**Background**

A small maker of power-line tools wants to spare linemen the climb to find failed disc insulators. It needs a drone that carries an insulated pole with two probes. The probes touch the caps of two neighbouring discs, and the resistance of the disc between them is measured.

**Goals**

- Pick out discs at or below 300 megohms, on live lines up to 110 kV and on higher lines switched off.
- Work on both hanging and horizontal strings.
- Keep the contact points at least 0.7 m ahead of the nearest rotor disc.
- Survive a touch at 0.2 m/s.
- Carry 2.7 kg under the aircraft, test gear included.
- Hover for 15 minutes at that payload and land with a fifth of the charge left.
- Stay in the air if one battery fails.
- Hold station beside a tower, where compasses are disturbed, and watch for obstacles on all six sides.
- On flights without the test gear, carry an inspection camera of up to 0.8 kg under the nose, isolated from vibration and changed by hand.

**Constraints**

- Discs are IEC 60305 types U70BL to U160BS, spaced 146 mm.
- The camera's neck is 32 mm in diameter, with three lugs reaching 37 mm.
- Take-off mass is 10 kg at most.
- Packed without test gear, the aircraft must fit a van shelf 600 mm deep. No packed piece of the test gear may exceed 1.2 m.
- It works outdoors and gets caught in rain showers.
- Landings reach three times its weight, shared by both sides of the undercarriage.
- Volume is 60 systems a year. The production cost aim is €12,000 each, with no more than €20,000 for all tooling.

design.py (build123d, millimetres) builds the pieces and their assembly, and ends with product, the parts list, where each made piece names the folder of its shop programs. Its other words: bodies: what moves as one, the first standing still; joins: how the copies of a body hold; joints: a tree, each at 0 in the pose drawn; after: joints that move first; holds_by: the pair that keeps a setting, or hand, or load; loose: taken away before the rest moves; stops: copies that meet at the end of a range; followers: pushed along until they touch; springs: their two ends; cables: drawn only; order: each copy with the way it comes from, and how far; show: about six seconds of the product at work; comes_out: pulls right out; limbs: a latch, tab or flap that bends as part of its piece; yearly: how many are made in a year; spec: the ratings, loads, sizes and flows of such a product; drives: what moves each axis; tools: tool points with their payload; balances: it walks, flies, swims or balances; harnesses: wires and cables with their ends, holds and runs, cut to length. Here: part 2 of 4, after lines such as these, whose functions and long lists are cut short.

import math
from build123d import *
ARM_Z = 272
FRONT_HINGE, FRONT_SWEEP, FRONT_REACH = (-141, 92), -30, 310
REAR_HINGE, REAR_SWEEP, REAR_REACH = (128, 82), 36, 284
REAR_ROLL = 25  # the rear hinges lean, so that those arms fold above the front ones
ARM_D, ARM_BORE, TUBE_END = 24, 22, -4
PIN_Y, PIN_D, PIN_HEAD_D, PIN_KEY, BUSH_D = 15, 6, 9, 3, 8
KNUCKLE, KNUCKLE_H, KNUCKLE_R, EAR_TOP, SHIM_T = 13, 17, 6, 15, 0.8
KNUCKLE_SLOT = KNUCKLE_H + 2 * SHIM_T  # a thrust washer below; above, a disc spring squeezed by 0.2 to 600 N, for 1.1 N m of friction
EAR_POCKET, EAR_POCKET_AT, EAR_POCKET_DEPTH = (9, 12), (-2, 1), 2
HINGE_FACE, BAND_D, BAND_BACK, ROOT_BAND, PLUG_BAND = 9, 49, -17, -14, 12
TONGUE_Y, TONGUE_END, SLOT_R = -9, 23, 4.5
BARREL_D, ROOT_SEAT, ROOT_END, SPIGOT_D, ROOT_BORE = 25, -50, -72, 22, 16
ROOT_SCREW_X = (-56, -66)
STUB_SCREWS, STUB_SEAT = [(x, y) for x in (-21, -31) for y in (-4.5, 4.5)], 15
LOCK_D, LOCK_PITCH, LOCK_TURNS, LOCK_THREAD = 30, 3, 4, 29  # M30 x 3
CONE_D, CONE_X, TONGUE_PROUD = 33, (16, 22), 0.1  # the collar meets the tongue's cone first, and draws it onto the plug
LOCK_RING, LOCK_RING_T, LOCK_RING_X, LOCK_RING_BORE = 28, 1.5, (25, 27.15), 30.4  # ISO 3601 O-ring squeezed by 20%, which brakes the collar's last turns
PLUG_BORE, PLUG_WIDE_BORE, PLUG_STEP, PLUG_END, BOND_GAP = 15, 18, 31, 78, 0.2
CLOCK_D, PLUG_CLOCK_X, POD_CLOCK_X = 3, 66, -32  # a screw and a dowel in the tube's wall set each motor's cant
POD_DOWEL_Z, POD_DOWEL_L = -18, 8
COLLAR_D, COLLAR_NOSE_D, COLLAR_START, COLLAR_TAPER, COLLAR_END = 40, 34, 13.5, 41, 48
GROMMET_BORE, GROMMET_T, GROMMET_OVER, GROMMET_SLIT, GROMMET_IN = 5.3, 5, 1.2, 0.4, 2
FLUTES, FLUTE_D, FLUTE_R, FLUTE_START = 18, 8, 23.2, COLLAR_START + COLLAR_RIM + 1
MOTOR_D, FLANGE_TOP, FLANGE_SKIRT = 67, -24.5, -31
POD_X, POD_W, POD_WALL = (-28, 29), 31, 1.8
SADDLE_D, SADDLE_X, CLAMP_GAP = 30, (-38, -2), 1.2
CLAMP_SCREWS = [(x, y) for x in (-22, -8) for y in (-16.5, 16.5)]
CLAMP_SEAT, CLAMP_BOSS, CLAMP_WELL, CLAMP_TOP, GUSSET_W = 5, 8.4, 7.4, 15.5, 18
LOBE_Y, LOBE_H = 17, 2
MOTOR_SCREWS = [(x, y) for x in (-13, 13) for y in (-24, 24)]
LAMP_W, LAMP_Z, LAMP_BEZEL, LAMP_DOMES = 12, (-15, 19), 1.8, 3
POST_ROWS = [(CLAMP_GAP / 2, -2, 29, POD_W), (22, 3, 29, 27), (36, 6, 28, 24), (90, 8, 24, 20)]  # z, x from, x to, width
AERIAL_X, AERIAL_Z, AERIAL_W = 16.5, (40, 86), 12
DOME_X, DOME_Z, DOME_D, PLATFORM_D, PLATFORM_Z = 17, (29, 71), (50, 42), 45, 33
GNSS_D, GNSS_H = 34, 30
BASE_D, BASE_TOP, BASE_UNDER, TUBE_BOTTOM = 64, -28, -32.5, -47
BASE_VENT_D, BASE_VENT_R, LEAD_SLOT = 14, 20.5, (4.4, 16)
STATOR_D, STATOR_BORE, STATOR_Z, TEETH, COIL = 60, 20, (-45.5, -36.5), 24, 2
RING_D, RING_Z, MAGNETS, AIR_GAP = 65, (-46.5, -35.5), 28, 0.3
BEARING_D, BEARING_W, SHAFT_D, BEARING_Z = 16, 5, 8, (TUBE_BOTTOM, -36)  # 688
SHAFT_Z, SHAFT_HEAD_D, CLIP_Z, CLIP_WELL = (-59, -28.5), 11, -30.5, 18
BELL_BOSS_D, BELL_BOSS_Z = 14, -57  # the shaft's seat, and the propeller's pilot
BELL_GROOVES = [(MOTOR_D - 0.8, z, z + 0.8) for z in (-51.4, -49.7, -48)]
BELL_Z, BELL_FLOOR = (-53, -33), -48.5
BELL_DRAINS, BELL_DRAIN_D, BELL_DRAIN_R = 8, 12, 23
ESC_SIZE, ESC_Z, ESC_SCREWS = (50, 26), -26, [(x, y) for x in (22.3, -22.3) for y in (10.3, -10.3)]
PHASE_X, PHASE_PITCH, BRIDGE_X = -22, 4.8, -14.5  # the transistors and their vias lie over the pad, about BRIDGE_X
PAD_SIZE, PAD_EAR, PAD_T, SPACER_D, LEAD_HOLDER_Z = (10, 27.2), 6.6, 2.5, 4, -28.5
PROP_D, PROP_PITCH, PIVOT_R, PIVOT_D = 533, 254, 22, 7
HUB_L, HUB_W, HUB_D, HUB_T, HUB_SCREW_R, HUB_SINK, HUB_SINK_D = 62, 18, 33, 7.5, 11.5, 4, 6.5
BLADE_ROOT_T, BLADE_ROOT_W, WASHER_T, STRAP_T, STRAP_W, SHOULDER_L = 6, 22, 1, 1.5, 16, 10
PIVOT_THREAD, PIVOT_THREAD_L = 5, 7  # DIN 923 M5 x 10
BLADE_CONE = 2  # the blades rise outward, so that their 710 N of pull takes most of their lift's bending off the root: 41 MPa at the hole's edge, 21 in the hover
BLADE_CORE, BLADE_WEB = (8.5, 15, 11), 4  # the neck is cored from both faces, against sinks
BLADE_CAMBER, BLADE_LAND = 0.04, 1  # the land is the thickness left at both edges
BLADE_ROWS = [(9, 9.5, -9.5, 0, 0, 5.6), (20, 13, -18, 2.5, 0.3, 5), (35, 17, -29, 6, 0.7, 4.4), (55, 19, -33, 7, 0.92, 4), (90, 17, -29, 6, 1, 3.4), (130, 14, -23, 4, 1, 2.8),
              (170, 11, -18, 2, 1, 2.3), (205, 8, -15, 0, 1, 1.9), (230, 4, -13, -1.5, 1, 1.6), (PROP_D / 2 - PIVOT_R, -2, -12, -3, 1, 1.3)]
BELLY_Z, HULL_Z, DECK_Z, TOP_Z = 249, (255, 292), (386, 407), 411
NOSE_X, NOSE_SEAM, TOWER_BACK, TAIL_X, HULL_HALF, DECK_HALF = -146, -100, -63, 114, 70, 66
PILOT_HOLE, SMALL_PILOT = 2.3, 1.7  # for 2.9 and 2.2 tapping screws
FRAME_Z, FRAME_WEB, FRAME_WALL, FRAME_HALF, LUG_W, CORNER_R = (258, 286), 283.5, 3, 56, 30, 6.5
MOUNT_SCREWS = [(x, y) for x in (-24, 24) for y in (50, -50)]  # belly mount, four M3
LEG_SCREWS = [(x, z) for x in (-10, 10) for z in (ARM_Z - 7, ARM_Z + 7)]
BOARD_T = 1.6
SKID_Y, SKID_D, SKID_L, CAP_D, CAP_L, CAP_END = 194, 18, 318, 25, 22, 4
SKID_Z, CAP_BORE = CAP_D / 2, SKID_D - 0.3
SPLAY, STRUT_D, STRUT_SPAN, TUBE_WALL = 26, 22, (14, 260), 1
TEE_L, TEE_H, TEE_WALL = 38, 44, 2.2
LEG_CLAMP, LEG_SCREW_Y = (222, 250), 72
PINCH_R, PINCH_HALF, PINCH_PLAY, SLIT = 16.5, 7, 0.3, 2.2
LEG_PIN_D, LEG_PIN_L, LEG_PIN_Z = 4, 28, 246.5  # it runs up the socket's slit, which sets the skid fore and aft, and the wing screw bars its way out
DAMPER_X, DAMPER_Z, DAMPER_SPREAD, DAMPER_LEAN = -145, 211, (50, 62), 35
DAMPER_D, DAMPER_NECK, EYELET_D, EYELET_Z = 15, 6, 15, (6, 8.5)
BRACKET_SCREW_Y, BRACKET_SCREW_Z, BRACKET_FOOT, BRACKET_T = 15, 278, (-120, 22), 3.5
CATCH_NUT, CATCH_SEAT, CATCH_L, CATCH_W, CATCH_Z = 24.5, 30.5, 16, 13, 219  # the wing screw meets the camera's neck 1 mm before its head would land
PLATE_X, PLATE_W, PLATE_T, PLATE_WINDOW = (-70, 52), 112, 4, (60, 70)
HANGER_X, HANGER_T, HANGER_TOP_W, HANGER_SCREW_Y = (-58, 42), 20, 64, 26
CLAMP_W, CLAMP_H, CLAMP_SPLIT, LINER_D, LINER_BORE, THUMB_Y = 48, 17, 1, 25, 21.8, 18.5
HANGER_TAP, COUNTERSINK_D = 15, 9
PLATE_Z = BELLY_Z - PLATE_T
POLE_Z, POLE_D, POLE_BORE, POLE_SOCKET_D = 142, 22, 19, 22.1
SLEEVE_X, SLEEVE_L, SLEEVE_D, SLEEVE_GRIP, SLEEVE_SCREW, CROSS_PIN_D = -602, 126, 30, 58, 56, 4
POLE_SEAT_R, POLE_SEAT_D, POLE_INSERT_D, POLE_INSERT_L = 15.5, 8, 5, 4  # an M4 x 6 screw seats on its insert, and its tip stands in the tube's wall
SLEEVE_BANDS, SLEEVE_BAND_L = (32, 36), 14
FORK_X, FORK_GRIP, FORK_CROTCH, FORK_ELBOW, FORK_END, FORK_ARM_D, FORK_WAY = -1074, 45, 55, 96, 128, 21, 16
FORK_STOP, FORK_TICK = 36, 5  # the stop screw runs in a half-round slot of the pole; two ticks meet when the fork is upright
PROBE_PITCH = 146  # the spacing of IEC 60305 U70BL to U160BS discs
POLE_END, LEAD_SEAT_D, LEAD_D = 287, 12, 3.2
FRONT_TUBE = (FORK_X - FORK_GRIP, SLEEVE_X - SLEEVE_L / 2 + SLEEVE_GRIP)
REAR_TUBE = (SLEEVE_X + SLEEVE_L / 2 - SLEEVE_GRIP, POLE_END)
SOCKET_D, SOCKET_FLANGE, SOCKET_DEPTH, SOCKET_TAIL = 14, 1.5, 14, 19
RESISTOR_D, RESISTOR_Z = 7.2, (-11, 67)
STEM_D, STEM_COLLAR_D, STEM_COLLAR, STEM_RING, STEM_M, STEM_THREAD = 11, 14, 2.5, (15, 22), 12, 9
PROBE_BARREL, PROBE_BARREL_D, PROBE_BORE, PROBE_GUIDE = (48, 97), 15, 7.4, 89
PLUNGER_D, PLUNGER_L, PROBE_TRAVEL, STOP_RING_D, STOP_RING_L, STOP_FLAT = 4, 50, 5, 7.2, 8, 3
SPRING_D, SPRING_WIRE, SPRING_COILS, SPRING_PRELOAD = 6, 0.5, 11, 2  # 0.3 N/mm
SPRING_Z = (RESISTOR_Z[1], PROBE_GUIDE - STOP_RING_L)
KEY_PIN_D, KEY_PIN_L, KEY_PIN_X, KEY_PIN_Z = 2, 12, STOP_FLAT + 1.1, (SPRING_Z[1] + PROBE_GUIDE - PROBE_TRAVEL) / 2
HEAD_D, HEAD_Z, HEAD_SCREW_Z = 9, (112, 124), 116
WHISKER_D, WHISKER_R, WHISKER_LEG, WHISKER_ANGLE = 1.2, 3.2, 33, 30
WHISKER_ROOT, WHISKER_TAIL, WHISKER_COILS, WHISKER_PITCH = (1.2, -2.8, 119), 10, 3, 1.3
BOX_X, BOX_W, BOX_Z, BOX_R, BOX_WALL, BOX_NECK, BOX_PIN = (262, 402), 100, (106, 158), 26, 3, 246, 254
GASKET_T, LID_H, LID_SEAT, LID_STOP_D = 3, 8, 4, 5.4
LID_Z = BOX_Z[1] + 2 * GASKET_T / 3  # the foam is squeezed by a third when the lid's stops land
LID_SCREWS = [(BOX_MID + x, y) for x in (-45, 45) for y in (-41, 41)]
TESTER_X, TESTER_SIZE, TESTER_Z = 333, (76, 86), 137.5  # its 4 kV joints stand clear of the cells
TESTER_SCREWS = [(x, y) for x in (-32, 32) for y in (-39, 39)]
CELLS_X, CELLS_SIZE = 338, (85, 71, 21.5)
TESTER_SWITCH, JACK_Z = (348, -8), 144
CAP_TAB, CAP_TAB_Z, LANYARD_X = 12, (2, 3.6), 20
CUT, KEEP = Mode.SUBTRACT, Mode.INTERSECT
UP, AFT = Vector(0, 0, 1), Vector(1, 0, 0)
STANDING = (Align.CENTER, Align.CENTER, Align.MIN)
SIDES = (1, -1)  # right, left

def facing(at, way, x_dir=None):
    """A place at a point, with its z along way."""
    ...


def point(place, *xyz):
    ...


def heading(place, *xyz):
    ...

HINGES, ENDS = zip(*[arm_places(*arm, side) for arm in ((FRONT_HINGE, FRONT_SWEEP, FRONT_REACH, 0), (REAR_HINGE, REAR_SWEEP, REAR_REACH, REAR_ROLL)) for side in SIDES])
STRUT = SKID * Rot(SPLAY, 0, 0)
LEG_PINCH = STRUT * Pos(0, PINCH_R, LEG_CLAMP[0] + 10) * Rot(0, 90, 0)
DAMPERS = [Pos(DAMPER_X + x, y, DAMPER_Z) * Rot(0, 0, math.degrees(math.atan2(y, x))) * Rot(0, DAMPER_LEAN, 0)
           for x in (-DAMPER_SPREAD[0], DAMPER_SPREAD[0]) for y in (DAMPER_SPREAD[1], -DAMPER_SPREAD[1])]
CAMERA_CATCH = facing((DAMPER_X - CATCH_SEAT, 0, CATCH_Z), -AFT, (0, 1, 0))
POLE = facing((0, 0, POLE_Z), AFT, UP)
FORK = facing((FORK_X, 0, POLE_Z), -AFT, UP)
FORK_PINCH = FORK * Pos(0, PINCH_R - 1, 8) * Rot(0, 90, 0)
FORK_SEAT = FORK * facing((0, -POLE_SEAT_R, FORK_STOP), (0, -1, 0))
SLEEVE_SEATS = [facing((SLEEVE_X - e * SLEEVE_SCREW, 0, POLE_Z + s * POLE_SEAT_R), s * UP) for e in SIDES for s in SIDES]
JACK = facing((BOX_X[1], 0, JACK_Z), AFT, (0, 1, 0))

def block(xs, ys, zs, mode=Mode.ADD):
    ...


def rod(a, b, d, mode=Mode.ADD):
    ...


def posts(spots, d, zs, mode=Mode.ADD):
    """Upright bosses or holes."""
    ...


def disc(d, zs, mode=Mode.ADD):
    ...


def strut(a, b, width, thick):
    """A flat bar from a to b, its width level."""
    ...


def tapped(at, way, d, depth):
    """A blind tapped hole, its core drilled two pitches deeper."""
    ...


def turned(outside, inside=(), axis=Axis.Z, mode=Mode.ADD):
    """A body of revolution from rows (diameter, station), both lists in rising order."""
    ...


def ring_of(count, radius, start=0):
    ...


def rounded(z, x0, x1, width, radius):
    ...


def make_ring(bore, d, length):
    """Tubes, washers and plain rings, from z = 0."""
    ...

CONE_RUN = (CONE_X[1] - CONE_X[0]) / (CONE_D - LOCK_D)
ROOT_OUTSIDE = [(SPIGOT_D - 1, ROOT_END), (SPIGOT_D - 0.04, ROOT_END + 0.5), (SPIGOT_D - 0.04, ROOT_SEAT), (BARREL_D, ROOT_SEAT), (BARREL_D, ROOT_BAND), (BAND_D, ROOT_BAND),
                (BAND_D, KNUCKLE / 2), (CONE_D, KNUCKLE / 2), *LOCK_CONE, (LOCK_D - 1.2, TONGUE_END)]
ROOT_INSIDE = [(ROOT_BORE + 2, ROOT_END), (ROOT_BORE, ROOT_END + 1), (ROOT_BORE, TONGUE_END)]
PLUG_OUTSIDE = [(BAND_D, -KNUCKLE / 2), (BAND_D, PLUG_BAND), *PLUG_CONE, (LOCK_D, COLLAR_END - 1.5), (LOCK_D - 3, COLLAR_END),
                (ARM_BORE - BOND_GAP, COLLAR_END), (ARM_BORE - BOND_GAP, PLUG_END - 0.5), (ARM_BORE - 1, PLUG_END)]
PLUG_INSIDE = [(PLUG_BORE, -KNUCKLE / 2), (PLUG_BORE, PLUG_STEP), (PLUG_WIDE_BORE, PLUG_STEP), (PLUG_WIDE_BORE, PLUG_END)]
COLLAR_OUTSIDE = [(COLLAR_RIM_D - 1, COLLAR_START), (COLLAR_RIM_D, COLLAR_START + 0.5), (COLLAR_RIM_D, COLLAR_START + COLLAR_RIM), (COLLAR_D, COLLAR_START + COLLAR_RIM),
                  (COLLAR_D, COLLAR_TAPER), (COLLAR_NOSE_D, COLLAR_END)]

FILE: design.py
COLLAR_INSIDE = [(CONE_D + 1.3, COLLAR_START), (CONE_D + 0.3, COLLAR_START + 0.5), *[(d, CONE_X[0] + (CONE_D - d) * CONE_RUN) for d in (CONE_D + 0.3, LOCK_RING_BORE)],
                 (LOCK_RING_BORE, LOCK_THREAD + 2), (LOCK_D, LOCK_THREAD + 2), (LOCK_D, COLLAR_END)]
PIN_GROOVE = (5, -EAR_TOP - 0.8, -EAR_TOP)  # DIN 6799 5
PIN_OUTSIDE = [(PIN_D - 0.6, -EAR_TOP - 2.3), (PIN_D - 0.03, -EAR_TOP - 2), (PIN_D - 0.03, EAR_TOP), (PIN_HEAD_D, EAR_TOP), (PIN_HEAD_D, EAR_TOP + 1.5), (PIN_HEAD_D - 2, EAR_TOP + 2.5)]
BUSH_OUTSIDE = [(BUSH_D - 0.4, -KNUCKLE_H / 2), (BUSH_D + 0.04, 0.5 - KNUCKLE_H / 2), (BUSH_D + 0.04, KNUCKLE_H / 2)]
BUSH_INSIDE = [(PIN_D, -KNUCKLE_H / 2), (PIN_D, KNUCKLE_H / 2)]


def root_screw_ways(roll):
    """Straight down, as a right and as a left root see it."""
    return [Vector(0, -math.sin(math.radians(roll)), s * math.cos(math.radians(roll))) for s in SIDES]


def square_band(xs):
    """Mills the turned band to a rectangle, with round corners on the pin's side."""
    with BuildPart(mode=Mode.PRIVATE) as waste:
        block(xs, (-BAND_D, BAND_D), (-BAND_D, BAND_D))
        block(xs, (BAND_BACK, PIN_Y + KNUCKLE / 2), (-EAR_TOP, EAR_TOP), CUT)
    add(waste.part, mode=CUT)


def leave_knuckle(xs, y_from, y_inner, half):
    """Mills the hinge's face, and leaves a round-nosed knuckle standing."""
    outer = PIN_Y + KNUCKLE / 2
    with BuildPart(mode=Mode.PRIVATE) as waste:
        block(xs, (y_from, BAND_D), (-BAND_D, BAND_D))
        with BuildSketch():
            with Locations((xs[0], (y_inner + outer) / 2)):
                RectangleRounded(2 * HINGE_FACE + KNUCKLE, outer - y_inner, KNUCKLE_R)
        extrude(amount=half, both=True, mode=CUT)
    add(waste.part, mode=CUT)


def groove(d, a, b, axis=Axis.Z):
    turned([(d + 6, a), (d + 6, b)], [(d, a), (d, b)], axis, CUT)


def make_hinge_root(roll, stub_screws=()):
    """The fixed half: two cheeks for the pin, and a tongue that the collar closes over."""
    with BuildPart() as root:
        turned(ROOT_OUTSIDE, ROOT_INSIDE, Axis.X)
        square_band((ROOT_BAND, TONGUE_END))
        leave_knuckle((-HINGE_FACE, TONGUE_END), TONGUE_Y, -BAND_D, BAND_D / 2)
        with BuildSketch(Plane.YZ.offset(-HINGE_FACE)):
            with Locations((TONGUE_Y + BAND_D / 2, 0)):
                RectangleRounded(BAND_D, KNUCKLE_SLOT, SLOT_R)
        extrude(amount=HINGE_FACE + KNUCKLE / 2, mode=CUT)
        with BuildSketch(*[Plane.XY.offset(s * EAR_TOP) for s in SIDES]):
            with Locations(EAR_POCKET_AT):
                RectangleRounded(*EAR_POCKET, 2.5)
        extrude(amount=EAR_POCKET_DEPTH, both=True, mode=CUT)
        posts([(0, PIN_Y)], PIN_D, (-EAR_TOP, EAR_TOP), CUT)
        for x in ROOT_SCREW_X:
            for way in root_screw_ways(roll):
                rod(AFT * x + way * 5, AFT * x + way * SPIGOT_D, 3, CUT)
        if stub_screws:
            posts(stub_screws, 3, (-BARREL_D, BARREL_D), CUT)
    return root.part


def make_front_root():
    return make_hinge_root(0, STUB_SCREWS)


def make_rear_root():
    return make_hinge_root(REAR_ROLL)


def make_hinge_plug():
    """The arm's half: a knuckle, a flat for the tongue, the collar's thread and a spigot for the tube."""
    with BuildPart() as plug:
        turned(PLUG_OUTSIDE, PLUG_INSIDE, Axis.X)
        square_band((-KNUCKLE / 2, PLUG_BAND + 0.5))
        leave_knuckle((HINGE_FACE, -KNUCKLE), -BAND_D, PIN_Y - KNUCKLE / 2, KNUCKLE_H / 2)
        groove(LOCK_RING, *LOCK_RING_X, Axis.X)
        block((0, TONGUE_END + 0.5), (-BAND_D, TONGUE_Y), (-BAND_D, BAND_D), CUT)
        posts([(0, PIN_Y)], BUSH_D, (-KNUCKLE, KNUCKLE), CUT)
        rod((PLUG_CLOCK_X, 0, 0), (PLUG_CLOCK_X, ARM_D, 0), CLOCK_D, CUT)
    return plug.part


def make_lock_collar():
    with BuildPart() as collar:
        turned(COLLAR_OUTSIDE, COLLAR_INSIDE, Axis.X)
        with BuildSketch(Plane.YZ.offset(FLUTE_START)):
            with PolarLocations(FLUTE_R, FLUTES):
                Circle(FLUTE_D / 2)
        extrude(amount=COLLAR_END, mode=CUT)
    return collar.part


def make_hinge_pin():
    with BuildPart() as pin:
        turned(PIN_OUTSIDE)
        groove(*PIN_GROOVE)
        key_socket(PIN_KEY, PIN_OUTSIDE[-1][1], PIN_KEY / 2)
    return pin.part


def make_hinge_bush():
    with BuildPart() as bush:
        turned(BUSH_OUTSIDE, BUSH_INSIDE)
    return bush.part


def make_grommet(seat, bore=GROMMET_BORE):
    """A slit rubber disc against pull and rain, squeezed by 10 to 15% between its seat and the harness"""
    with BuildPart() as grommet:
        add(make_ring(bore, seat + GROMMET_OVER, GROMMET_T))
        block((0, seat), (-GROMMET_SLIT / 2, GROMMET_SLIT / 2), (0, GROMMET_T), CUT)
    return grommet.part


def make_root_grommet():
    return make_grommet(ROOT_BORE)


def make_tube_grommet():
    return make_grommet(ARM_BORE)


def make_pole_grommet():
    return make_grommet(LEAD_SEAT_D, LEAD_D)


def clock_holes(k):
    """Where and which way arm k's tube is drilled: for the plug, and for the pod of a right and of a left arm."""
    pod = HINGES[k].inverse() * ENDS[k]
    x, down = point(pod, POD_CLOCK_X, 0, 0).X, heading(pod, 0, 0, -1)
    return [(PLUG_CLOCK_X, Vector(0, 1, 0))] + [(x, Vector(0, down.Y, s * down.Z)) for s in SIDES]


def make_arm_tube(reach, holes):
    with BuildPart() as tube:
        for d, mode in ((ARM_D, Mode.ADD), (ARM_BORE, CUT)):
            rod(AFT * COLLAR_END, AFT * (reach + TUBE_END), d, mode)
        for x, way in holes:
            rod(AFT * x, AFT * x + way * ARM_D, CLOCK_D + 0.1, CUT)
    return tube.part


def make_front_arm_tube():
    return make_arm_tube(FRONT_REACH, clock_holes(0))


def make_rear_arm_tube():
    return make_arm_tube(REAR_REACH, clock_holes(2))


# ---------------------------------------------------------------- arm ends
def lamp_bezel():
    with BuildSketch(Plane.YZ.offset(POD_X[1])) as bezel:
        with Locations((0, sum(LAMP_Z) / 2)):
            RectangleRounded(LAMP_W + 2 * LAMP_BEZEL, LAMP_Z[1] - LAMP_Z[0] + 2 * LAMP_BEZEL + 1, 2.5)
    extrude(bezel.sketch, 1, both=True)


def tube_seat(bore):
    """The bore for the arm tube with its stop, and the window for the lamp."""
    rod((SADDLE_X[0], 0, 0), (TUBE_END, 0, 0), bore, CUT)
    rod((TUBE_END, 0, 0), (8, 0, 0), ARM_BORE - 1, CUT)
    block((POD_X[1] - 3, POD_X[1] + 1), (-LAMP_W / 2 - 0.1, LAMP_W / 2 + 0.1), (LAMP_Z[0], LAMP_Z[1] + 0.5), CUT)


def make_motor_housing():
    """Lower half of the tube clamp, dowelled and bonded to the tube, with the room for the speed controller and the vented motor flange."""
    lobe_top = FLANGE_TOP + LOBE_H
    with BuildPart() as housing:
        turned([(MOTOR_D, FLANGE_SKIRT), (MOTOR_D, lobe_top - 1), (MOTOR_D - 2, lobe_top)])
        block((-MOTOR_D, MOTOR_D), (-LOBE_Y, LOBE_Y), (FLANGE_TOP, lobe_top), CUT)
        extrude(rounded(FLANGE_TOP, *POD_X, POD_W, 5), -FLANGE_TOP)
        rod((SADDLE_X[0], 0, 0), (SADDLE_X[1], 0, 0), SADDLE_D)
        with BuildSketch(Plane.XZ):  # gusset under the saddle
            Polygon((SADDLE_X[0], 0), (SADDLE_X[0], -SADDLE_D / 2 - 1), (POD_X[0] - 3, FLANGE_TOP), (POD_X[0] + 1, FLANGE_TOP), (POD_X[0] + 1, 0), align=None)
        extrude(amount=GUSSET_W / 2, both=True)
        with BuildSketch(Plane.XZ):  # raised cheeks, whose edge sweeps from the clamp to the flange
            Polygon((POD_X[0] + 5, 0), (POD_X[0] + 5, FLANGE_TOP), (20, FLANGE_TOP), (14, -14), (3, 0), align=None)
        extrude(amount=POD_W / 2 + 0.7, both=True)
        lamp_bezel()
        posts(CLAMP_SCREWS, CLAMP_BOSS, (-11, 0))
        block((-MOTOR_D, MOTOR_D), (-MOTOR_D, MOTOR_D), (-CLAMP_GAP / 2, SADDLE_D), CUT)
        disc(BASE_D + 0.4, (FLANGE_SKIRT, BASE_TOP), CUT)
        room = (POD_X[1] - POD_WALL, POD_W - 2 * POD_WALL, 3)
        extrude(rounded(BASE_TOP, POD_X[0] + POD_WALL, *room), -BASE_TOP - SADDLE_D / 2 + 1, mode=CUT)
        extrude(rounded(BASE_TOP, SADDLE_X[1] + POD_WALL, *room), -BASE_TOP, mode=CUT)
        tube_seat(ARM_D + BOND_GAP / 2)
        posts([(POD_CLOCK_X, 0)], CLOCK_D + 0.1, (POD_DOWEL_Z, 0), CUT)
        posts(CLAMP_SCREWS, 4, (-9, 0), CUT)
        posts(MOTOR_SCREWS, 3.4, (BASE_TOP, FLANGE_TOP), CUT)
        posts(MOTOR_SCREWS, 6.6, (FLANGE_TOP, lobe_top), CUT)
        with BuildSketch(Plane.XY.offset(BASE_TOP)):
            with GridLocations(8.5, 47, 2, 2):
                RectangleRounded(6.5, 10, 2)
        extrude(amount=lobe_top - BASE_TOP, mode=CUT)
    return housing.part


def clamp_cap(rows):
    """Upper half of the tube clamp, ribbed between its screws, with a hollow post lofted through rows."""
    rod((SADDLE_X[0], 0, 0), (6, 0, 0), SADDLE_D)
    with BuildSketch(Plane.YZ.offset(POD_X[0])) as ribs:
        RectangleRounded(2 * CLAMP_SCREWS[1][1] + CLAMP_BOSS, 2 * CLAMP_TOP, 6)
    extrude(ribs.sketch, SADDLE_X[1] - POD_X[0])
    lamp_bezel()
    block((-MOTOR_D, MOTOR_D), (-MOTOR_D, MOTOR_D), (-SADDLE_D, CLAMP_GAP / 2), CUT)
    loft([rounded(*row, 5) for row in rows], ruled=True)
    inner = [(z - POD_WALL * (z == rows[-1][0]), x0 + POD_WALL, x1 - POD_WALL, w - 2 * POD_WALL) for z, x0, x1, w in rows]
    loft([rounded(*row, 3) for row in inner], ruled=True, mode=CUT)
    tube_seat(ARM_D)
    extrude(rounded(CLAMP_TOP - 1, POD_X[0] + 2, SADDLE_X[1] - 3, 13, 2), 1, mode=CUT)
    posts(CLAMP_SCREWS, 3.4, (0, CLAMP_SEAT), CUT)
    for x, y in CLAMP_SCREWS:
        block((x - CLAMP_WELL / 2, x + CLAMP_WELL / 2), (y - math.copysign(CLAMP_WELL / 2, y), 2 * y), (CLAMP_SEAT, CLAMP_TOP), CUT)


def make_aerial_post():
    with BuildPart() as post:
        clamp_cap(POST_ROWS)
        block((AERIAL_X - 3, AERIAL_X + 3), (-9, 9), (AERIAL_Z[1] - 12, AERIAL_Z[1] + 3))
        block((AERIAL_X - 0.6, AERIAL_X + 0.6), (-AERIAL_W / 2 - 0.2, AERIAL_W / 2 + 0.2), AERIAL_Z, CUT)
    return post.part


def make_gnss_post():
    with BuildPart() as post:
        clamp_cap([*POST_ROWS[:2], (DOME_Z[0], 4, 29, 26)])
        with Locations((DOME_X, 0, DOME_Z[0] - 4)):
            Cone(12, PLATFORM_D / 2, 4.5, align=STANDING)
        posts([(DOME_X, 0)], PLATFORM_D, (DOME_Z[0] + 0.5, PLATFORM_Z + 2))
        posts([(DOME_X, 0)], GNSS_D + 0.4, (PLATFORM_Z, PLATFORM_Z + 2), CUT)
        posts([(DOME_X, 0)], 16, (DOME_Z[0] - 5, PLATFORM_Z), CUT)
    return post.part


def make_gnss_dome():
    with BuildPart() as dome:
        turned([(DOME_D[0], DOME_Z[0]), (DOME_D[1], DOME_Z[1])])
        fillet(dome.edges().sort_by(Axis.Z)[-1], 3)
        turned([(PLATFORM_D + 0.2, DOME_Z[0]), (PLATFORM_D + 0.2, PLATFORM_Z + 2), (PLATFORM_D - 2, PLATFORM_Z + 2), (DOME_D[1] - 3.5, DOME_Z[1] - 2)], mode=CUT)
    return dome.part


def make_arm_lens():
    """A light guide from the speed controller's LED to the window in the arm's end."""
    inside = POD_X[1] - POD_WALL
    with BuildPart() as lens:
        block((inside, POD_X[1] + 1), (-LAMP_W / 2, LAMP_W / 2), LAMP_Z)
        chamfer(lens.faces().sort_by(Axis.X)[-1].edges(), 0.8)
        with Locations(facing((POD_X[1] + 1, 0, sum(LAMP_Z) / 2), AFT, UP)):
            with GridLocations(10, 0, LAMP_DOMES, 1):
                Cone(4.4, 2, 0.8, align=STANDING)
        block((inside - 2, inside), (-LAMP_W / 2 - 1.5, LAMP_W / 2 + 1.5), (ESC_Z + BOARD_T + 2.5, LAMP_Z[1] + 2))
    return lens.part


# ---------------------------------------------------------------- motors and propellers
BASE_OUTSIDE = [(STATOR_BORE - 1, TUBE_BOTTOM), (STATOR_BORE - 0.04, TUBE_BOTTOM + 0.5), (STATOR_BORE - 0.04, STATOR_Z[1]), (STATOR_BORE + 6, STATOR_Z[1]),
                (STATOR_BORE + 6, BASE_UNDER), (BASE_D, BASE_UNDER), (BASE_D, BASE_TOP - 0.5), (BASE_D - 1, BASE_TOP)]
BEARING_SEAT = BEARING_D - 0.01  # N7
BASE_INSIDE = [(BEARING_D + 0.6, TUBE_BOTTOM), (BEARING_SEAT, TUBE_BOTTOM + 0.3), (BEARING_SEAT, BEARING_Z[0] + BEARING_W), (BEARING_D - 2, BEARING_Z[0] + BEARING_W),
               (BEARING_D - 2, BEARING_Z[1]), (BEARING_SEAT, BEARING_Z[1]), (BEARING_SEAT, BEARING_Z[1] + BEARING_W - 0.3), (BEARING_D + 0.6, BEARING_Z[1] + BEARING_W),
               (CLIP_WELL, BEARING_Z[1] + BEARING_W), (CLIP_WELL, BASE_TOP)]
BELL_OUTSIDE = [(BELL_BOSS_D - 1, BELL_BOSS_Z), (BELL_BOSS_D - 0.04, BELL_BOSS_Z + 0.5), (BELL_BOSS_D - 0.04, BELL_Z[0]), (MOTOR_D - 2, BELL_Z[0]), (MOTOR_D, BELL_Z[0] + 1), (MOTOR_D, BELL_Z[1])]
BELL_INSIDE = [(SHAFT_D, BELL_BOSS_Z), (SHAFT_D, BELL_FLOOR), (RING_D - 2, BELL_FLOOR), (RING_D - 2, RING_Z[0]), (RING_D + 0.06, RING_Z[0]),
               (RING_D + 0.06, BELL_Z[1] - 0.3), (RING_D + 0.6, BELL_Z[1])]
SHAFT_GROOVE = (7.6, CLIP_Z - 0.1, CLIP_Z + 0.8)  # DIN 471 8 x 0.8
SHAFT_OUTSIDE = [(SHAFT_HEAD_D, SHAFT_Z[0]), (SHAFT_HEAD_D, BELL_BOSS_Z), (SHAFT_D + 0.02, BELL_BOSS_Z), (SHAFT_D + 0.02, BELL_FLOOR - 0.3), (SHAFT_D, BELL_FLOOR),
                 (SHAFT_D, SHAFT_Z[1] - 0.3), (SHAFT_D - 0.6, SHAFT_Z[1])]
BASE_VENTS, HUB_SCREWS = ring_of(4, BASE_VENT_R, -90)[:3], ring_of(2, HUB_SCREW_R, 90)


def make_motor_base():
    """Carries bearings and stator below, and cools the speed controller above"""
    with BuildPart() as base:
        turned(BASE_OUTSIDE, BASE_INSIDE)
        posts(BASE_VENTS, BASE_VENT_D, (BASE_UNDER, BASE_TOP), CUT)
        with BuildSketch(Plane.XY.offset(BASE_UNDER)):
            with Locations((PHASE_X, 0)):
                SlotOverall(*LEAD_SLOT[::-1], rotation=90)
        extrude(amount=BASE_TOP - BASE_UNDER, mode=CUT)
        posts(MOTOR_SCREWS, 3, (BASE_UNDER, BASE_TOP), CUT)
        posts(ESC_SCREWS, 2, (BASE_UNDER, BASE_TOP), CUT)
    return base.part


def make_motor_bell():
    with BuildPart() as bell:
        turned(BELL_OUTSIDE, BELL_INSIDE)
        posts(ring_of(BELL_DRAINS, BELL_DRAIN_R, 180 / BELL_DRAINS), BELL_DRAIN_D, (BELL_Z[0], BELL_FLOOR), CUT)
        posts(HUB_SCREWS, 3, (BELL_Z[0], BELL_FLOOR), CUT)
        for ring in BELL_GROOVES:
            groove(*ring)
    return bell.part


def make_motor_shaft():
    """Pressed through the bell from below, so that its head keeps the bell on; it has no step where it bends"""
    with BuildPart() as shaft:
        turned(SHAFT_OUTSIDE)
        groove(*SHAFT_GROOVE)
    return shaft.part


def make_stator():
    """Bought wound stator"""
    with BuildPart() as stator:
        with BuildSketch(Plane.XY.offset(STATOR_Z[0])):
            Circle(17)
            with PolarLocations(23, TEETH):
                Rectangle(13, 2)
            with PolarLocations(STATOR_D / 2 - 0.5, TEETH):
                Rectangle(1.6, 6)
            Circle(STATOR_D / 2, mode=KEEP)
            Circle(STATOR_BORE / 2, mode=CUT)
        extrude(amount=STATOR_Z[1] - STATOR_Z[0])
        with Locations((0, 0, sum(STATOR_Z) / 2)):
            with PolarLocations(23, TEETH):
                Box(9.5, 4.4, STATOR_Z[1] - STATOR_Z[0] + 2 * COIL)
        block((PHASE_X - 1.5, PHASE_X + 1.5), (-PHASE_PITCH - 1.5, PHASE_PITCH + 1.5), (STATOR_Z[1], LEAD_HOLDER_Z))
    return stator.part


def make_magnet_ring():
    """Bought rotor ring: magnets in a steel yoke"""
    with BuildPart() as ring:
        with BuildSketch(Plane.XY.offset(RING_Z[0])):
            Circle(RING_D / 2)
            Circle(STATOR_D / 2 + AIR_GAP, mode=CUT)
            with PolarLocations(STATOR_D / 2, MAGNETS):
                Rectangle(3, 1.2, mode=CUT)
        extrude(amount=RING_Z[1] - RING_Z[0])
    return ring.part


def make_thermal_pad():
    """5 W/m K, between the transistors' vias and solid metal of the base, and squeezed by a fifth; its ears hang on two spacers"""
    with BuildPart() as pad:
        with BuildSketch():
            RectangleRounded(*PAD_SIZE, 2)
            with Locations(*[(x - BRIDGE_X, y) for x, y in ESC_SCREWS if x < 0]):
                Circle(PAD_EAR / 2)
                Rectangle(PAD_EAR, PAD_EAR, align=(Align.MIN, Align.CENTER))
                Circle(SPACER_D / 2, mode=CUT)
        extrude(amount=PAD_T)
    return pad.part


def make_propeller_hub():
    with BuildPart() as hub:
        with BuildSketch() as outline:
            SlotOverall(HUB_L, HUB_W)
            Circle(HUB_D / 2)
            fillet([v for v in outline.vertices() if abs(v.X) < HUB_D / 2], 5)
        extrude(amount=HUB_T)
        disc(BELL_BOSS_D, (0, HUB_T), CUT)
        posts(ring_of(2, PIVOT_R), PIVOT_THREAD, (0, HUB_T), CUT)
        posts(HUB_SCREWS, 3.3, (0, HUB_T), CUT)
        posts(HUB_SCREWS, HUB_SINK_D, (0, HUB_SINK), CUT)
    return hub.part


def make_propeller_strap():
    with BuildPart() as strap:
        with BuildSketch():
            SlotCenterToCenter(2 * PIVOT_R, STRAP_W)
        extrude(amount=STRAP_T)
        posts(ring_of(2, PIVOT_R), PIVOT_D + 0.3, (0, STRAP_T), CUT)
    return strap.part


def blade_section(row, hand):
    """A cambered aerofoil, set to the propeller's helix."""
    x, lead, trail, high, share, thick = row
    drop = (lead - trail) * math.tan(share * math.atan(PROP_PITCH / (2 * math.pi * (x + PIVOT_R))))
    camber = BLADE_CAMBER * (lead - trail) * share
    high += (x - BLADE_ROWS[0][0]) * math.tan(math.radians(BLADE_CONE))
    fullness = ((0, 0), (0.04, 0.45), (0.14, 0.86), (0.32, 1), (0.55, 0.86), (0.78, 0.54), (0.93, 0.22), (1, 0))
    back, face = ([(hand * (lead + s * (trail - lead)), high - s * drop + 4 * camber * s * (1 - s) + side * (BLADE_LAND + f * (thick - BLADE_LAND)) / 2) for s, f in fullness[::side]] for side in SIDES)
    with BuildSketch(Plane.YZ.offset(x)) as section:
        with BuildLine():
            Spline(*back)
            Line(back[-1], face[0])
            Spline(*face)
            Line(face[-1], back[0])
        make_face()
    return section.sketch


def blade_root():
    with BuildSketch() as tab:
        with Locations((3, 0)):
            RectangleRounded(BLADE_ROOT_W + 6, BLADE_ROOT_W, BLADE_ROOT_W / 2 - 2)
    return tab.sketch


def make_blade(hand):
    """Paired by their moments; each propeller and each bell is then balanced to G6.3, which isn't a listed step"""
    with BuildPart() as blade:
        loft([blade_section(row, hand) for row in BLADE_ROWS])
        extrude(blade_root(), BLADE_ROOT_T / 2, both=True)
        disc(PIVOT_D + 0.2, (-BLADE_ROOT_T, BLADE_ROOT_T), CUT)
        for s in SIDES:
            extrude(rounded(s * BLADE_WEB / 2, *BLADE_CORE, 1.5), s * BLADE_WEB, taper=-10, mode=CUT)
    return blade.part


def make_blade_ccw():
    return make_blade(1)


def make_blade_cw():
    return make_blade(-1)


# ---------------------------------------------------------------- legs
def pinch_ears(place):
    """A boss across a slit, along the z of place."""
    rod(point(place, 0, 0, -PINCH_HALF - 3), point(place, 0, 0, PINCH_HALF), 11.5)


def pinch_holes(place):
    """The screw's hole and seat, and the trap for its M4 nut."""
    rod(point(place, 0, 0, -PINCH_HALF), point(place, 0, 0, PINCH_HALF), 4.4, CUT)
    rod(point(place, 0, 0, PINCH_HALF), point(place, 0, 0, 20), 8.4, CUT)
    with BuildSketch(Plane(place).offset(-PINCH_HALF)) as trap:
        RegularPolygon(3.6, 6, major_radius=False)
    extrude(trap.sketch, -12, mode=CUT)


def make_leg_socket():
    """Screwed to the frame through the hull; its slit collar clamps the strut."""
    side = HULL_HALF + 0.3
    with BuildPart() as socket:
        with BuildSketch(Plane.YZ):
            Polygon((side, 252), (92, 252), (92, 260), (81, HULL_Z[1] - 1), (side, HULL_Z[1] - 1), align=None)
        extrude(amount=18, both=True)
        chamfer([e for e in socket.edges().filter_by(Plane.YZ) if e.center().Y > 85], 3)
        rod(point(STRUT, 0, 0, LEG_CLAMP[1]), point(STRUT, 0, 0, STRUT_SPAN[1] + 12), 30)
        with Locations(STRUT * Pos(0, 0, LEG_CLAMP[0])):
            Cone(15, 18, LEG_CLAMP[1] - LEG_CLAMP[0], align=STANDING)
        block((-20, 20), (0, side), (BELLY_Z - 0.5, TOP_Z), CUT)
        block((-16, 16), (FRAME_HALF, side), (ARM_Z - 13, ARM_Z + 13))
        pinch_ears(LEG_PINCH)
        rod(point(STRUT, 0, 0, LEG_CLAMP[0]), point(STRUT, 0, 0, STRUT_SPAN[1]), STRUT_D + PINCH_PLAY, CUT)
        with Locations(STRUT * Pos(0, 0, LEG_CLAMP[0])):
            Cone(STRUT_D / 2 + 1.2, STRUT_D / 2, 1.5, align=STANDING, mode=CUT)
        with BuildSketch(Plane(STRUT * Rot(90, 0, 0))):
            half = [(LEG_PIN_D / 2 + play, z) for play, z in ((0.6, LEG_CLAMP[0]), (0.6, LEG_PIN_Z - 7), (0.15, LEG_PIN_Z - 3), (0.15, LEG_PIN_Z + 2.5))]
            Polygon(*half, *[(-x, z) for x, z in half[::-1]], align=None)
        extrude(amount=-PINCH_R - 10, mode=CUT)
        pinch_holes(LEG_PINCH)
        for x, z in LEG_SCREWS:
            rod((x, FRAME_HALF, z), (x, LEG_SCREW_Y, z), 4.5, CUT)
            rod((x, LEG_SCREW_Y, z), (x, 100, z), 7.6, CUT)
    return socket.part


def make_leg_strut():
    with BuildPart() as tube:
        disc(STRUT_D, STRUT_SPAN)
        disc(STRUT_D - 2 * TUBE_WALL, STRUT_SPAN, CUT)
        rod((0, -STRUT_D, LEG_PIN_Z), (0, STRUT_D, LEG_PIN_Z), LEG_PIN_D + 0.1, CUT)
    return tube.part


def make_skid():
    return make_ring(SKID_D - 2 * TUBE_WALL, SKID_D, SKID_L)

def make_skid_tee():
    with BuildPart() as tee:
        rod((-TEE_L / 2, 0, 0), (TEE_L / 2, 0, 0), SKID_D + 2 * TEE_WALL)
        turned([(SKID_D + 2, 0), (STRUT_D + 2 * TEE_WALL, STRUT_SPAN[0]), (STRUT_D + 2 * TEE_WALL, TEE_H - 1), (STRUT_D + TEE_WALL, TEE_H)])
        rod((-TEE_L / 2, 0, 0), (TEE_L / 2, 0, 0), SKID_D + BOND_GAP, CUT)
        disc(STRUT_D + BOND_GAP, (STRUT_SPAN[0], TEE_H), CUT)
    return tee.part


def make_skid_cap():
    """Rubber foot with two treads; z runs from the tube's end toward its middle."""
    with BuildPart() as cap:
        turned([(CAP_D - 9, -CAP_END), (CAP_D, -1.5), (CAP_D, 1), (CAP_D - 1, 1.5), (CAP_D - 1, 2.5), (CAP_D, 3), (CAP_D, 5.5), (CAP_D - 2, 6.5), (CAP_D - 4, CAP_L - CAP_END)])
        disc(CAP_BORE, (0, CAP_L), CUT)
    return cap.part


# ---------------------------------------------------------------- nose mount
def eyelets(way, mode=Mode.ADD):
    """The rings that the dampers button into, above (1) or below (-1) their balls; or the room that the dampers take."""
    near, far = (way * z for z in EYELET_Z)
    for place in DAMPERS:
        rod(point(place, 0, 0, near), point(place, 0, 0, far), EYELET_D if mode == Mode.ADD else DAMPER_NECK, mode)
        if mode == CUT:
            rod(point(place, 0, 0, 0), point(place, 0, 0, near), EYELET_D - 2, CUT)
            rod(point(place, 0, 0, far), point(place, 0, 0, far + way * 4), EYELET_D - 4, CUT)


def make_nose_bracket():
    under = BELLY_Z - BRACKET_T
    with BuildPart() as bracket:
        with BuildSketch(Plane.YZ.offset(NOSE_X)):
            with Locations((0, BRACKET_SCREW_Z - 4)):
                RectangleRounded(2 * BRACKET_SCREW_Y + 18, 18, 4)
        extrude(amount=-BRACKET_T)
        with BuildSketch(Plane.XY.offset(under)):
            with Locations((BRACKET_FOOT[0], 0)):
                RectangleRounded(12, 2 * BRACKET_FOOT[1] + 34, 4)
        extrude(amount=BRACKET_T)
        eyelets(1)
        knees = []
        for s, front, rear in zip(SIDES, DAMPERS[:2], DAMPERS[2:]):
            top, foot = Vector(NOSE_X - 2, s * (BRACKET_SCREW_Y + 4), BRACKET_SCREW_Z - 8), Vector(BRACKET_FOOT[0], s * (BRACKET_FOOT[1] + 11), under + 1)
            tip = point(front, -5, 0, sum(EYELET_Z) / 2)
            knees.append(top + (tip - top) * 0.55)
            strut(top, tip, 8, 4)
            strut(foot, point(rear, -5, 0, sum(EYELET_Z) / 2), 8, 4)
            strut(knees[-1], foot, 5, 3)
        strut(*knees, 6, 2.6)
        block((NOSE_X, 0), (-HULL_HALF, HULL_HALF), (BELLY_Z, TOP_Z), CUT)
        eyelets(1, CUT)
        for s in SIDES:
            rod((NOSE_X, s * BRACKET_SCREW_Y, BRACKET_SCREW_Z), (NOSE_X - 10, s * BRACKET_SCREW_Y, BRACKET_SCREW_Z), 3.3, CUT)
            posts([(BRACKET_FOOT[0], s * BRACKET_FOOT[1])], 3.3, (under, BELLY_Z), CUT)
    return bracket.part


def make_gimbal_plate():
    top = DAMPER_Z + 19
    centre = Vector(DAMPER_X, 0, top - 2)
    with BuildPart() as plate:
        posts([(DAMPER_X, 0)], 46, (top - 16, top))
        chamfer(plate.edges().sort_by(Axis.Z)[0], 1.5)
        block((DAMPER_X - CATCH_SEAT, DAMPER_X - 20), (-CATCH_W / 2, CATCH_W / 2), (top - 16, top - 4))
        eyelets(-1)
        for place in DAMPERS:
            way = Vector(place.position.X - DAMPER_X, place.position.Y, 0).normalized()
            strut(centre + way * 18, centre + way * 46, 10, 3.4)
            strut(centre + way * 44.5, point(place, -5, 0, -sum(EYELET_Z) / 2), 8, 3.4)
        eyelets(-1, CUT)
        posts([(DAMPER_X, 0)], 38, (top - 16, top - 3), CUT)
        with Locations((DAMPER_X, 0, top - 14)):
            with PolarLocations(18.5, 3):
                Box(4, 9, 2)
        # the catch's hole, and the trap for its nut, open to the camera's neck
        rod(CAMERA_CATCH.position, point(CAMERA_CATCH, 0, 0, CATCH_NUT - CATCH_SEAT), 4.4, CUT)
        with BuildSketch(Plane(CAMERA_CATCH).offset(CATCH_NUT - CATCH_SEAT)) as trap:
            RegularPolygon(3.6, 6, major_radius=False)
        extrude(trap.sketch, -6, mode=CUT)
    return plate.part


def make_damper():
    near, far = EYELET_Z
    with BuildPart() as damper:
        Sphere(DAMPER_D / 2)
        disc(DAMPER_D + 1, (-near, near), KEEP)
        turned([(9.5, -far - 1.5), (9.5, -far), (DAMPER_NECK, -far), (DAMPER_NECK, far), (9.5, far), (9.5, far + 1.5), (3.5, far + 3), (3.5, far + 14)])
    return damper.part


# ---------------------------------------------------------------- belly bracket
HANGER_SCREWS = [(x, s * HANGER_SCREW_Y) for x in HANGER_X for s in SIDES]
HANGER_H = PLATE_Z - POLE_Z


def make_belly_plate():
    with BuildPart() as plate:
        extrude(rounded(0, *PLATE_X, PLATE_W, 16), PLATE_T)
        middle = sum(HANGER_X) / 2
        extrude(rounded(0, middle - PLATE_WINDOW[0] / 2, middle + PLATE_WINDOW[0] / 2, PLATE_WINDOW[1], 10), PLATE_T, mode=CUT)
        posts(MOUNT_SCREWS, 3.4, (0, PLATE_T), CUT)
        with Locations(*[(x, y, PLATE_T) for x, y in HANGER_SCREWS]):
            CounterSinkHole(2.25, COUNTERSINK_D / 2, counter_sink_angle=90)
    return plate.part


def make_hanger():
    """Upper half of a pole clamp on an open frame; x is up from the pole's axis."""
    with BuildPart() as hanger:
        with BuildSketch() as outline:
            half = [(CLAMP_SPLIT / 2, CLAMP_W / 2), (24, CLAMP_W / 2), (HANGER_H - 16, HANGER_TOP_W / 2), (HANGER_H, HANGER_TOP_W / 2)]
            Polygon(*[(x, -y) for x, y in half], *half[::-1], align=None)
            Circle(LINER_D / 2, mode=CUT)
        extrude(amount=HANGER_T)
        with BuildSketch() as window:
            half = [(22, CLAMP_W / 2 - 6), (HANGER_H - 16, HANGER_TOP_W / 2 - 6)]
            Polygon(*[(x, -y) for x, y in half], *half[::-1], align=None)
            fillet(window.vertices(), 8)
        extrude(amount=HANGER_T, mode=CUT)
        for s in SIDES:
            tapped((HANGER_H, s * HANGER_SCREW_Y, HANGER_T / 2), (-1, 0, 0), 4, HANGER_TAP)
            tapped((CLAMP_SPLIT / 2, s * THUMB_Y, HANGER_T / 2), (1, 0, 0), 4, HANGER_TAP)
    return hanger.part


def make_clamp_cap():
    with BuildPart() as cap:
        with BuildSketch():
            with Locations((-(CLAMP_H + CLAMP_SPLIT / 2) / 2, 0)):
                RectangleRounded(CLAMP_H - CLAMP_SPLIT / 2, CLAMP_W, 1)
            Circle(LINER_D / 2, mode=CUT)
        extrude(amount=HANGER_T)
        for s in SIDES:
            rod((0, s * THUMB_Y, HANGER_T / 2), (-CLAMP_H, s * THUMB_Y, HANGER_T / 2), 4.5, CUT)
    return cap.part


def make_clamp_liner():
    return make_ring(LINER_BORE, LINER_D, HANGER_T)


# ---------------------------------------------------------------- pole, fork and probes
POLE_HOLES = (SLEEVE_X - SLEEVE_SCREW, SLEEVE_X + SLEEVE_SCREW, BOX_PIN)
SLEEVE_HALVES = [[(d, s * z) for d, z in ((band - 2, SLEEVE_L / 2), (band, SLEEVE_L / 2 - 1), (band, SLEEVE_L / 2 - SLEEVE_BAND_L), (SLEEVE_D, SLEEVE_L / 2 - SLEEVE_BAND_L))]
                 for s, band in zip((-1, 1), SLEEVE_BANDS)]
SLEEVE_OUTSIDE = SLEEVE_HALVES[0] + SLEEVE_HALVES[1][::-1]
SLEEVE_MOUTH = [(POLE_SOCKET_D, SLEEVE_L / 2 - 1), (POLE_SOCKET_D + 2, SLEEVE_L / 2)]
SLEEVE_INSIDE = [(d, -z) for d, z in SLEEVE_MOUTH[::-1]] + SLEEVE_MOUTH
PROBE_SOCKET_OUTSIDE = [(3, -SOCKET_TAIL), (3, -SOCKET_DEPTH), (SOCKET_D - 1, -SOCKET_DEPTH), (SOCKET_D, 0.5 - SOCKET_DEPTH), (SOCKET_D, 0), (SOCKET_D + 3, 0), (SOCKET_D + 3, SOCKET_FLANGE)]
STEM_Z = (SOCKET_FLANGE - STEM_THREAD, PROBE_BARREL[0] + STEM_THREAD)
STEM_OUTSIDE = [(STEM_M - 1.4, STEM_Z[0]), (STEM_M, STEM_Z[0] + 0.7), (STEM_M, SOCKET_FLANGE), (STEM_COLLAR_D, SOCKET_FLANGE),
                (STEM_COLLAR_D, PROBE_BARREL[0]), (STEM_M, PROBE_BARREL[0]), (STEM_M, STEM_Z[1] - 0.7), (STEM_M - 1.4, STEM_Z[1])]
STEM_RELIEFS = [(STEM_M - 1.4, SOCKET_FLANGE - 2, SOCKET_FLANGE), (STEM_M - 1.4, PROBE_BARREL[0], PROBE_BARREL[0] + 2)]
STEM_WAISTS = [(STEM_D, SOCKET_FLANGE + STEM_COLLAR, STEM_RING[0]), (STEM_D, STEM_RING[1], PROBE_BARREL[0] - STEM_COLLAR)]
PROBE_BARREL_OUTSIDE = [(PROBE_BARREL_D - 1, PROBE_BARREL[0]), (PROBE_BARREL_D, PROBE_BARREL[0] + 0.5), (PROBE_BARREL_D, PROBE_GUIDE - 1), (PROBE_BARREL_D - 6, PROBE_BARREL[1])]
HEAD_OUTSIDE = [(HEAD_D - 3, HEAD_Z[0]), (HEAD_D, HEAD_Z[0] + 1.5), (HEAD_D, HEAD_Z[1] - 0.5), (HEAD_D - 1, HEAD_Z[1])]
WHISKER_HOLES = [(s * WHISKER_ROOT[0], s * WHISKER_ROOT[1]) for s in SIDES]
PLUNGER_FIT, HEAD_BORE = PLUNGER_D - 0.03, PLUNGER_D + 0.03


def make_pole_tube(span):
    """Glass-epoxy tube with its holes for screws and pin; z is the product's x."""
    with BuildPart() as tube:
        disc(POLE_D, span)
        disc(POLE_BORE, span, CUT)
        for z in POLE_HOLES:
            if span[0] < z < span[1]:
                rod((-POLE_D, 0, z), (POLE_D, 0, z), CROSS_PIN_D + 0.2, CUT)
    return tube.part


def make_front_pole():
    slot, half = FORK_X - FORK_STOP, CROSS_PIN_D / 2
    with BuildPart() as pole:
        add(make_pole_tube(FRONT_TUBE))
        block((-POLE_D, POLE_D), (-half, POLE_D), (slot - half - 0.1, slot + half + 0.1), CUT)
        block((-0.5, 0.5), (POLE_D / 2 - 0.2, POLE_D), (FORK_X, FORK_X + FORK_TICK), CUT)
    return pole.part


def make_rear_pole():
    return make_pole_tube(REAR_TUBE)


def pole_seat(place):
    """Spot face, insert's hole and the way through for a screw's tip."""
    rod(place.position, point(place, 0, 0, 5), POLE_SEAT_D, CUT)
    rod(place.position, point(place, 0, 0, -POLE_INSERT_L), POLE_INSERT_D, CUT)
    rod(place.position, point(place, 0, 0, -POLE_SEAT_R / 2), CROSS_PIN_D + 0.2, CUT)


def make_pole_sleeve():
    """Bored right through: it slides back along the rear pole, and bares the lead's plugs."""
    with BuildPart() as sleeve:
        turned(SLEEVE_OUTSIDE, SLEEVE_INSIDE)
        for place in SLEEVE_SEATS:
            pole_seat((POLE * Pos(0, 0, SLEEVE_X)).inverse() * place)
    return sleeve.part


def make_fork():
    """A hollow Y with a pinch socket; z runs forward from the socket's mouth."""
    crotch, stop = Vector(0, 0, FORK_CROTCH), FORK.inverse() * FORK_SEAT
    with BuildPart() as fork:
        turned([(SLEEVE_D + 2, 0), (SLEEVE_D + 2, 16), (SLEEVE_D - 2, 18), (SLEEVE_D - 2, FORK_CROTCH + 2), (SLEEVE_D - 12, FORK_CROTCH + 12)])
        pinch_ears(FORK.inverse() * FORK_PINCH)
        rod(stop.position, point(stop, 0, 0, -POLE_INSERT_L), POLE_SEAT_D + 3)
        for d, mode in ((FORK_ARM_D, Mode.ADD), (FORK_WAY, CUT)):
            for s in SIDES:
                with BuildLine() as path:
                    FilletPolyline(crotch, (s * PROBE_PITCH / 2, 0, FORK_ELBOW), (s * PROBE_PITCH / 2, 0, FORK_END), radius=14)
                with BuildSketch(Plane.XY.offset(FORK_END)):
                    with Locations((s * PROBE_PITCH / 2, 0)):
                        Circle(d / 2)
                sweep(path=path.wire(), mode=mode)
        seats = (FORK_END - SOCKET_DEPTH, FORK_END)
        posts(ring_of(2, PROBE_PITCH / 2), FORK_WAY + 2, seats)
        posts(ring_of(2, PROBE_PITCH / 2), SOCKET_D + BOND_GAP, seats, CUT)
        turned([(POLE_D + 2, 0), (POLE_D + PINCH_PLAY, 0.8), (POLE_D + PINCH_PLAY, FORK_GRIP), (LEAD_SEAT_D, FORK_GRIP), (LEAD_SEAT_D, FORK_GRIP + GROMMET_T),
                (POLE_BORE, FORK_GRIP + GROMMET_T), (POLE_BORE, FORK_CROTCH + 3), (POLE_BORE / 2, FORK_CROTCH + 8)], mode=CUT)
        block((-SLIT / 2, SLIT / 2), (0, SLEEVE_D), (0, FORK_GRIP - 12), CUT)
        pinch_holes(FORK.inverse() * FORK_PINCH)
        pole_seat(stop)
        block((-0.5, 0.5), (-SLEEVE_D, -SLEEVE_D / 2 - 0.4), (0, FORK_TICK), CUT)
    return fork.part


def make_probe_socket():
    """Bonded into the fork with the lead soldered to its tail; the probe screws in"""
    with BuildPart() as socket:
        turned(PROBE_SOCKET_OUTSIDE)
        disc(STEM_M, (STEM_Z[0] - 1.5, SOCKET_FLANGE), CUT)
        disc(STEM_M - 1, (RESISTOR_Z[0], SOCKET_FLANGE), CUT)
    return socket.part


def make_probe_stem():
    """An insulating tube round the probe's resistor, which the spring presses onto the socket's floor."""
    with BuildPart() as stem:
        turned(STEM_OUTSIDE, [(PROBE_BORE, z) for z in STEM_Z])
        for neck in STEM_RELIEFS + STEM_WAISTS:
            groove(*neck)
    return stem.part


def make_probe_barrel():
    with BuildPart() as barrel:
        turned(PROBE_BARREL_OUTSIDE)
        disc(PLUNGER_D + 0.1, PROBE_BARREL, CUT)
        disc(PROBE_BORE, (PROBE_BARREL[0], PROBE_GUIDE), CUT)
        disc(STEM_M, (PROBE_BARREL[0], STEM_Z[1] + 1.5), CUT)
        disc(STEM_M - 1, (PROBE_BARREL[0], STEM_Z[1] + 3.5), CUT)
        rod((KEY_PIN_X, -PROBE_BARREL_D, KEY_PIN_Z), (KEY_PIN_X, PROBE_BARREL_D, KEY_PIN_Z), KEY_PIN_D, CUT)
    return barrel.part


def make_stop_ring():
    """Pressed on the plunger: the spring's seat and the outward stop; its flat slides on the key pin"""
    with BuildPart() as ring:
        add(make_ring(PLUNGER_FIT, STOP_RING_D, STOP_RING_L))
        block((STOP_FLAT, STOP_RING_D), (-STOP_RING_D, STOP_RING_D), (0, STOP_RING_L), CUT)
    return ring.part


def make_probe_spring():
    return make_ring(SPRING_D - 2 * SPRING_WIRE, SPRING_D, SPRING_Z[1] - SPRING_Z[0])


def make_probe_head():
    """Its set screw lets the V be turned to the lie of the caps, and a worn head be changed."""
    with BuildPart() as head:
        turned(HEAD_OUTSIDE)
        disc(HEAD_BORE, HEAD_Z, CUT)
        posts(WHISKER_HOLES, WHISKER_D + 0.1, (WHISKER_ROOT[2], HEAD_Z[1]), CUT)
        rod((0, 0, HEAD_SCREW_Z), (HEAD_D, 0, HEAD_SCREW_Z), 3, CUT)
    return head.part


def make_probe_whisker():
    """One leg of the V that finds the insulator's cap. Its coil gives 12 mm, and takes its share of a touch at 0.2 m/s, at two thirds of its yield."""
    root = Vector(WHISKER_ROOT)
    start, rise = root + UP * WHISKER_TAIL, WHISKER_PITCH * (WHISKER_COILS + WHISKER_ANGLE / 360)
    coil = facing(start + AFT * WHISKER_R, (0, 1, 0), -AFT) * Helix(WHISKER_PITCH, rise, WHISKER_R)
    with BuildPart() as whisker:
        with BuildLine() as path:
            Line(root, start)
            add(coil)
            Line(coil @ 1, coil @ 1 + UP.rotate(Axis.Y, WHISKER_ANGLE) * WHISKER_LEG)
        with BuildSketch(Plane(root)):
            Circle(WHISKER_D / 2)
        sweep(path=path.wire())
    return whisker.part


# ---------------------------------------------------------------- tester box
def box_outline(z, inset=0):
    return rounded(z, BOX_X[0] + inset, BOX_X[1] - inset, BOX_W - 2 * inset, BOX_R - inset)


def lid_lugs(zs):
    for x, y in LID_SCREWS:
        block((x - 4.5, x + 4.5), (y - math.copysign(4.5, y), y + math.copysign(7, y)), zs)


def make_tester_box():
    floor = BOX_Z[0] + BOX_WALL
    bosses = [(TESTER_X + x, y) for x, y in TESTER_SCREWS]
    with BuildPart() as box:
        loft([box_outline(BOX_Z[0], 10), box_outline(BOX_Z[0] + 14), box_outline(BOX_Z[1])], ruled=True)
        loft([box_outline(floor, 8.5 + BOX_WALL), box_outline(floor + 12, BOX_WALL), box_outline(BOX_Z[1], BOX_WALL)], ruled=True, mode=CUT)
        # the pole's socket, on a rib
        rod((BOX_NECK, 0, POLE_Z), (POLE_END + GROMMET_T, 0, POLE_Z), SLEEVE_D)
        block((BOX_X[0] + 10, POLE_END), (-1.5, 1.5), (floor - 1, POLE_Z))
        rod((BOX_NECK, 0, POLE_Z), (POLE_END, 0, POLE_Z), POLE_D + BOND_GAP, CUT)
        rod((POLE_END, 0, POLE_Z), (POLE_END + GROMMET_T, 0, POLE_Z), LEAD_SEAT_D, CUT)
        posts([(BOX_PIN, 0)], CROSS_PIN_D + BOND_GAP, (POLE_Z - SLEEVE_D, POLE_Z + SLEEVE_D), CUT)
        # cradle for the cells, bosses for board and lid
        for s in SIDES:
            x = CELLS_X + s * (CELLS_SIZE[0] / 2 + 1.3)
            block((x - 1, x + 1), (-25, 25), (floor, floor + 10))
        posts(bosses, 6, (floor - 1, TESTER_Z))
        posts(bosses, SMALL_PILOT, (TESTER_Z - 8, TESTER_Z), CUT)
        lid_lugs((BOX_Z[1] - 14, BOX_Z[1]))
        posts(LID_SCREWS, PILOT_HOLE, (BOX_Z[1] - 11, BOX_Z[1]), CUT)
        rod(point(JACK, 0, 0, 0), point(JACK, 0, 0, -BOX_WALL), 8.3, CUT)
        for d, mode in ((5, Mode.ADD), (2, CUT)):  # eye for the cap's lanyard
            rod(point(JACK, LANYARD_X, -1.5, 1.5), point(JACK, LANYARD_X, 1.5, 1.5), d, mode)
    return box.part


def make_box_gasket():
    with BuildPart() as gasket:
        extrude(box_outline(0), GASKET_T)
        extrude(box_outline(0, BOX_WALL + 1), GASKET_T, mode=CUT)
        lid_lugs((0, GASKET_T))
        posts(LID_SCREWS, LID_STOP_D + 0.2, (0, GASKET_T), CUT)
    return gasket.part


def make_box_lid():
    top = LID_Z + LID_H
    with BuildPart() as lid:
        loft([box_outline(LID_Z), box_outline(LID_Z + 3), box_outline(top, 7)], ruled=True)
        loft([box_outline(LID_Z, BOX_WALL), box_outline(top - BOX_WALL, 5 + BOX_WALL)], ruled=True, mode=CUT)
        posts(LID_SCREWS, 9, (LID_Z, top - BOX_WALL + 0.3))
        posts(LID_SCREWS, LID_STOP_D, (BOX_Z[1], LID_Z))
        posts(LID_SCREWS, 3.3, (BOX_Z[1], top), CUT)
        posts(LID_SCREWS, 6.2, (LID_Z + LID_SEAT, top), CUT)
        posts([TESTER_SWITCH], 12.3, (LID_Z, top), CUT)
    return lid.part
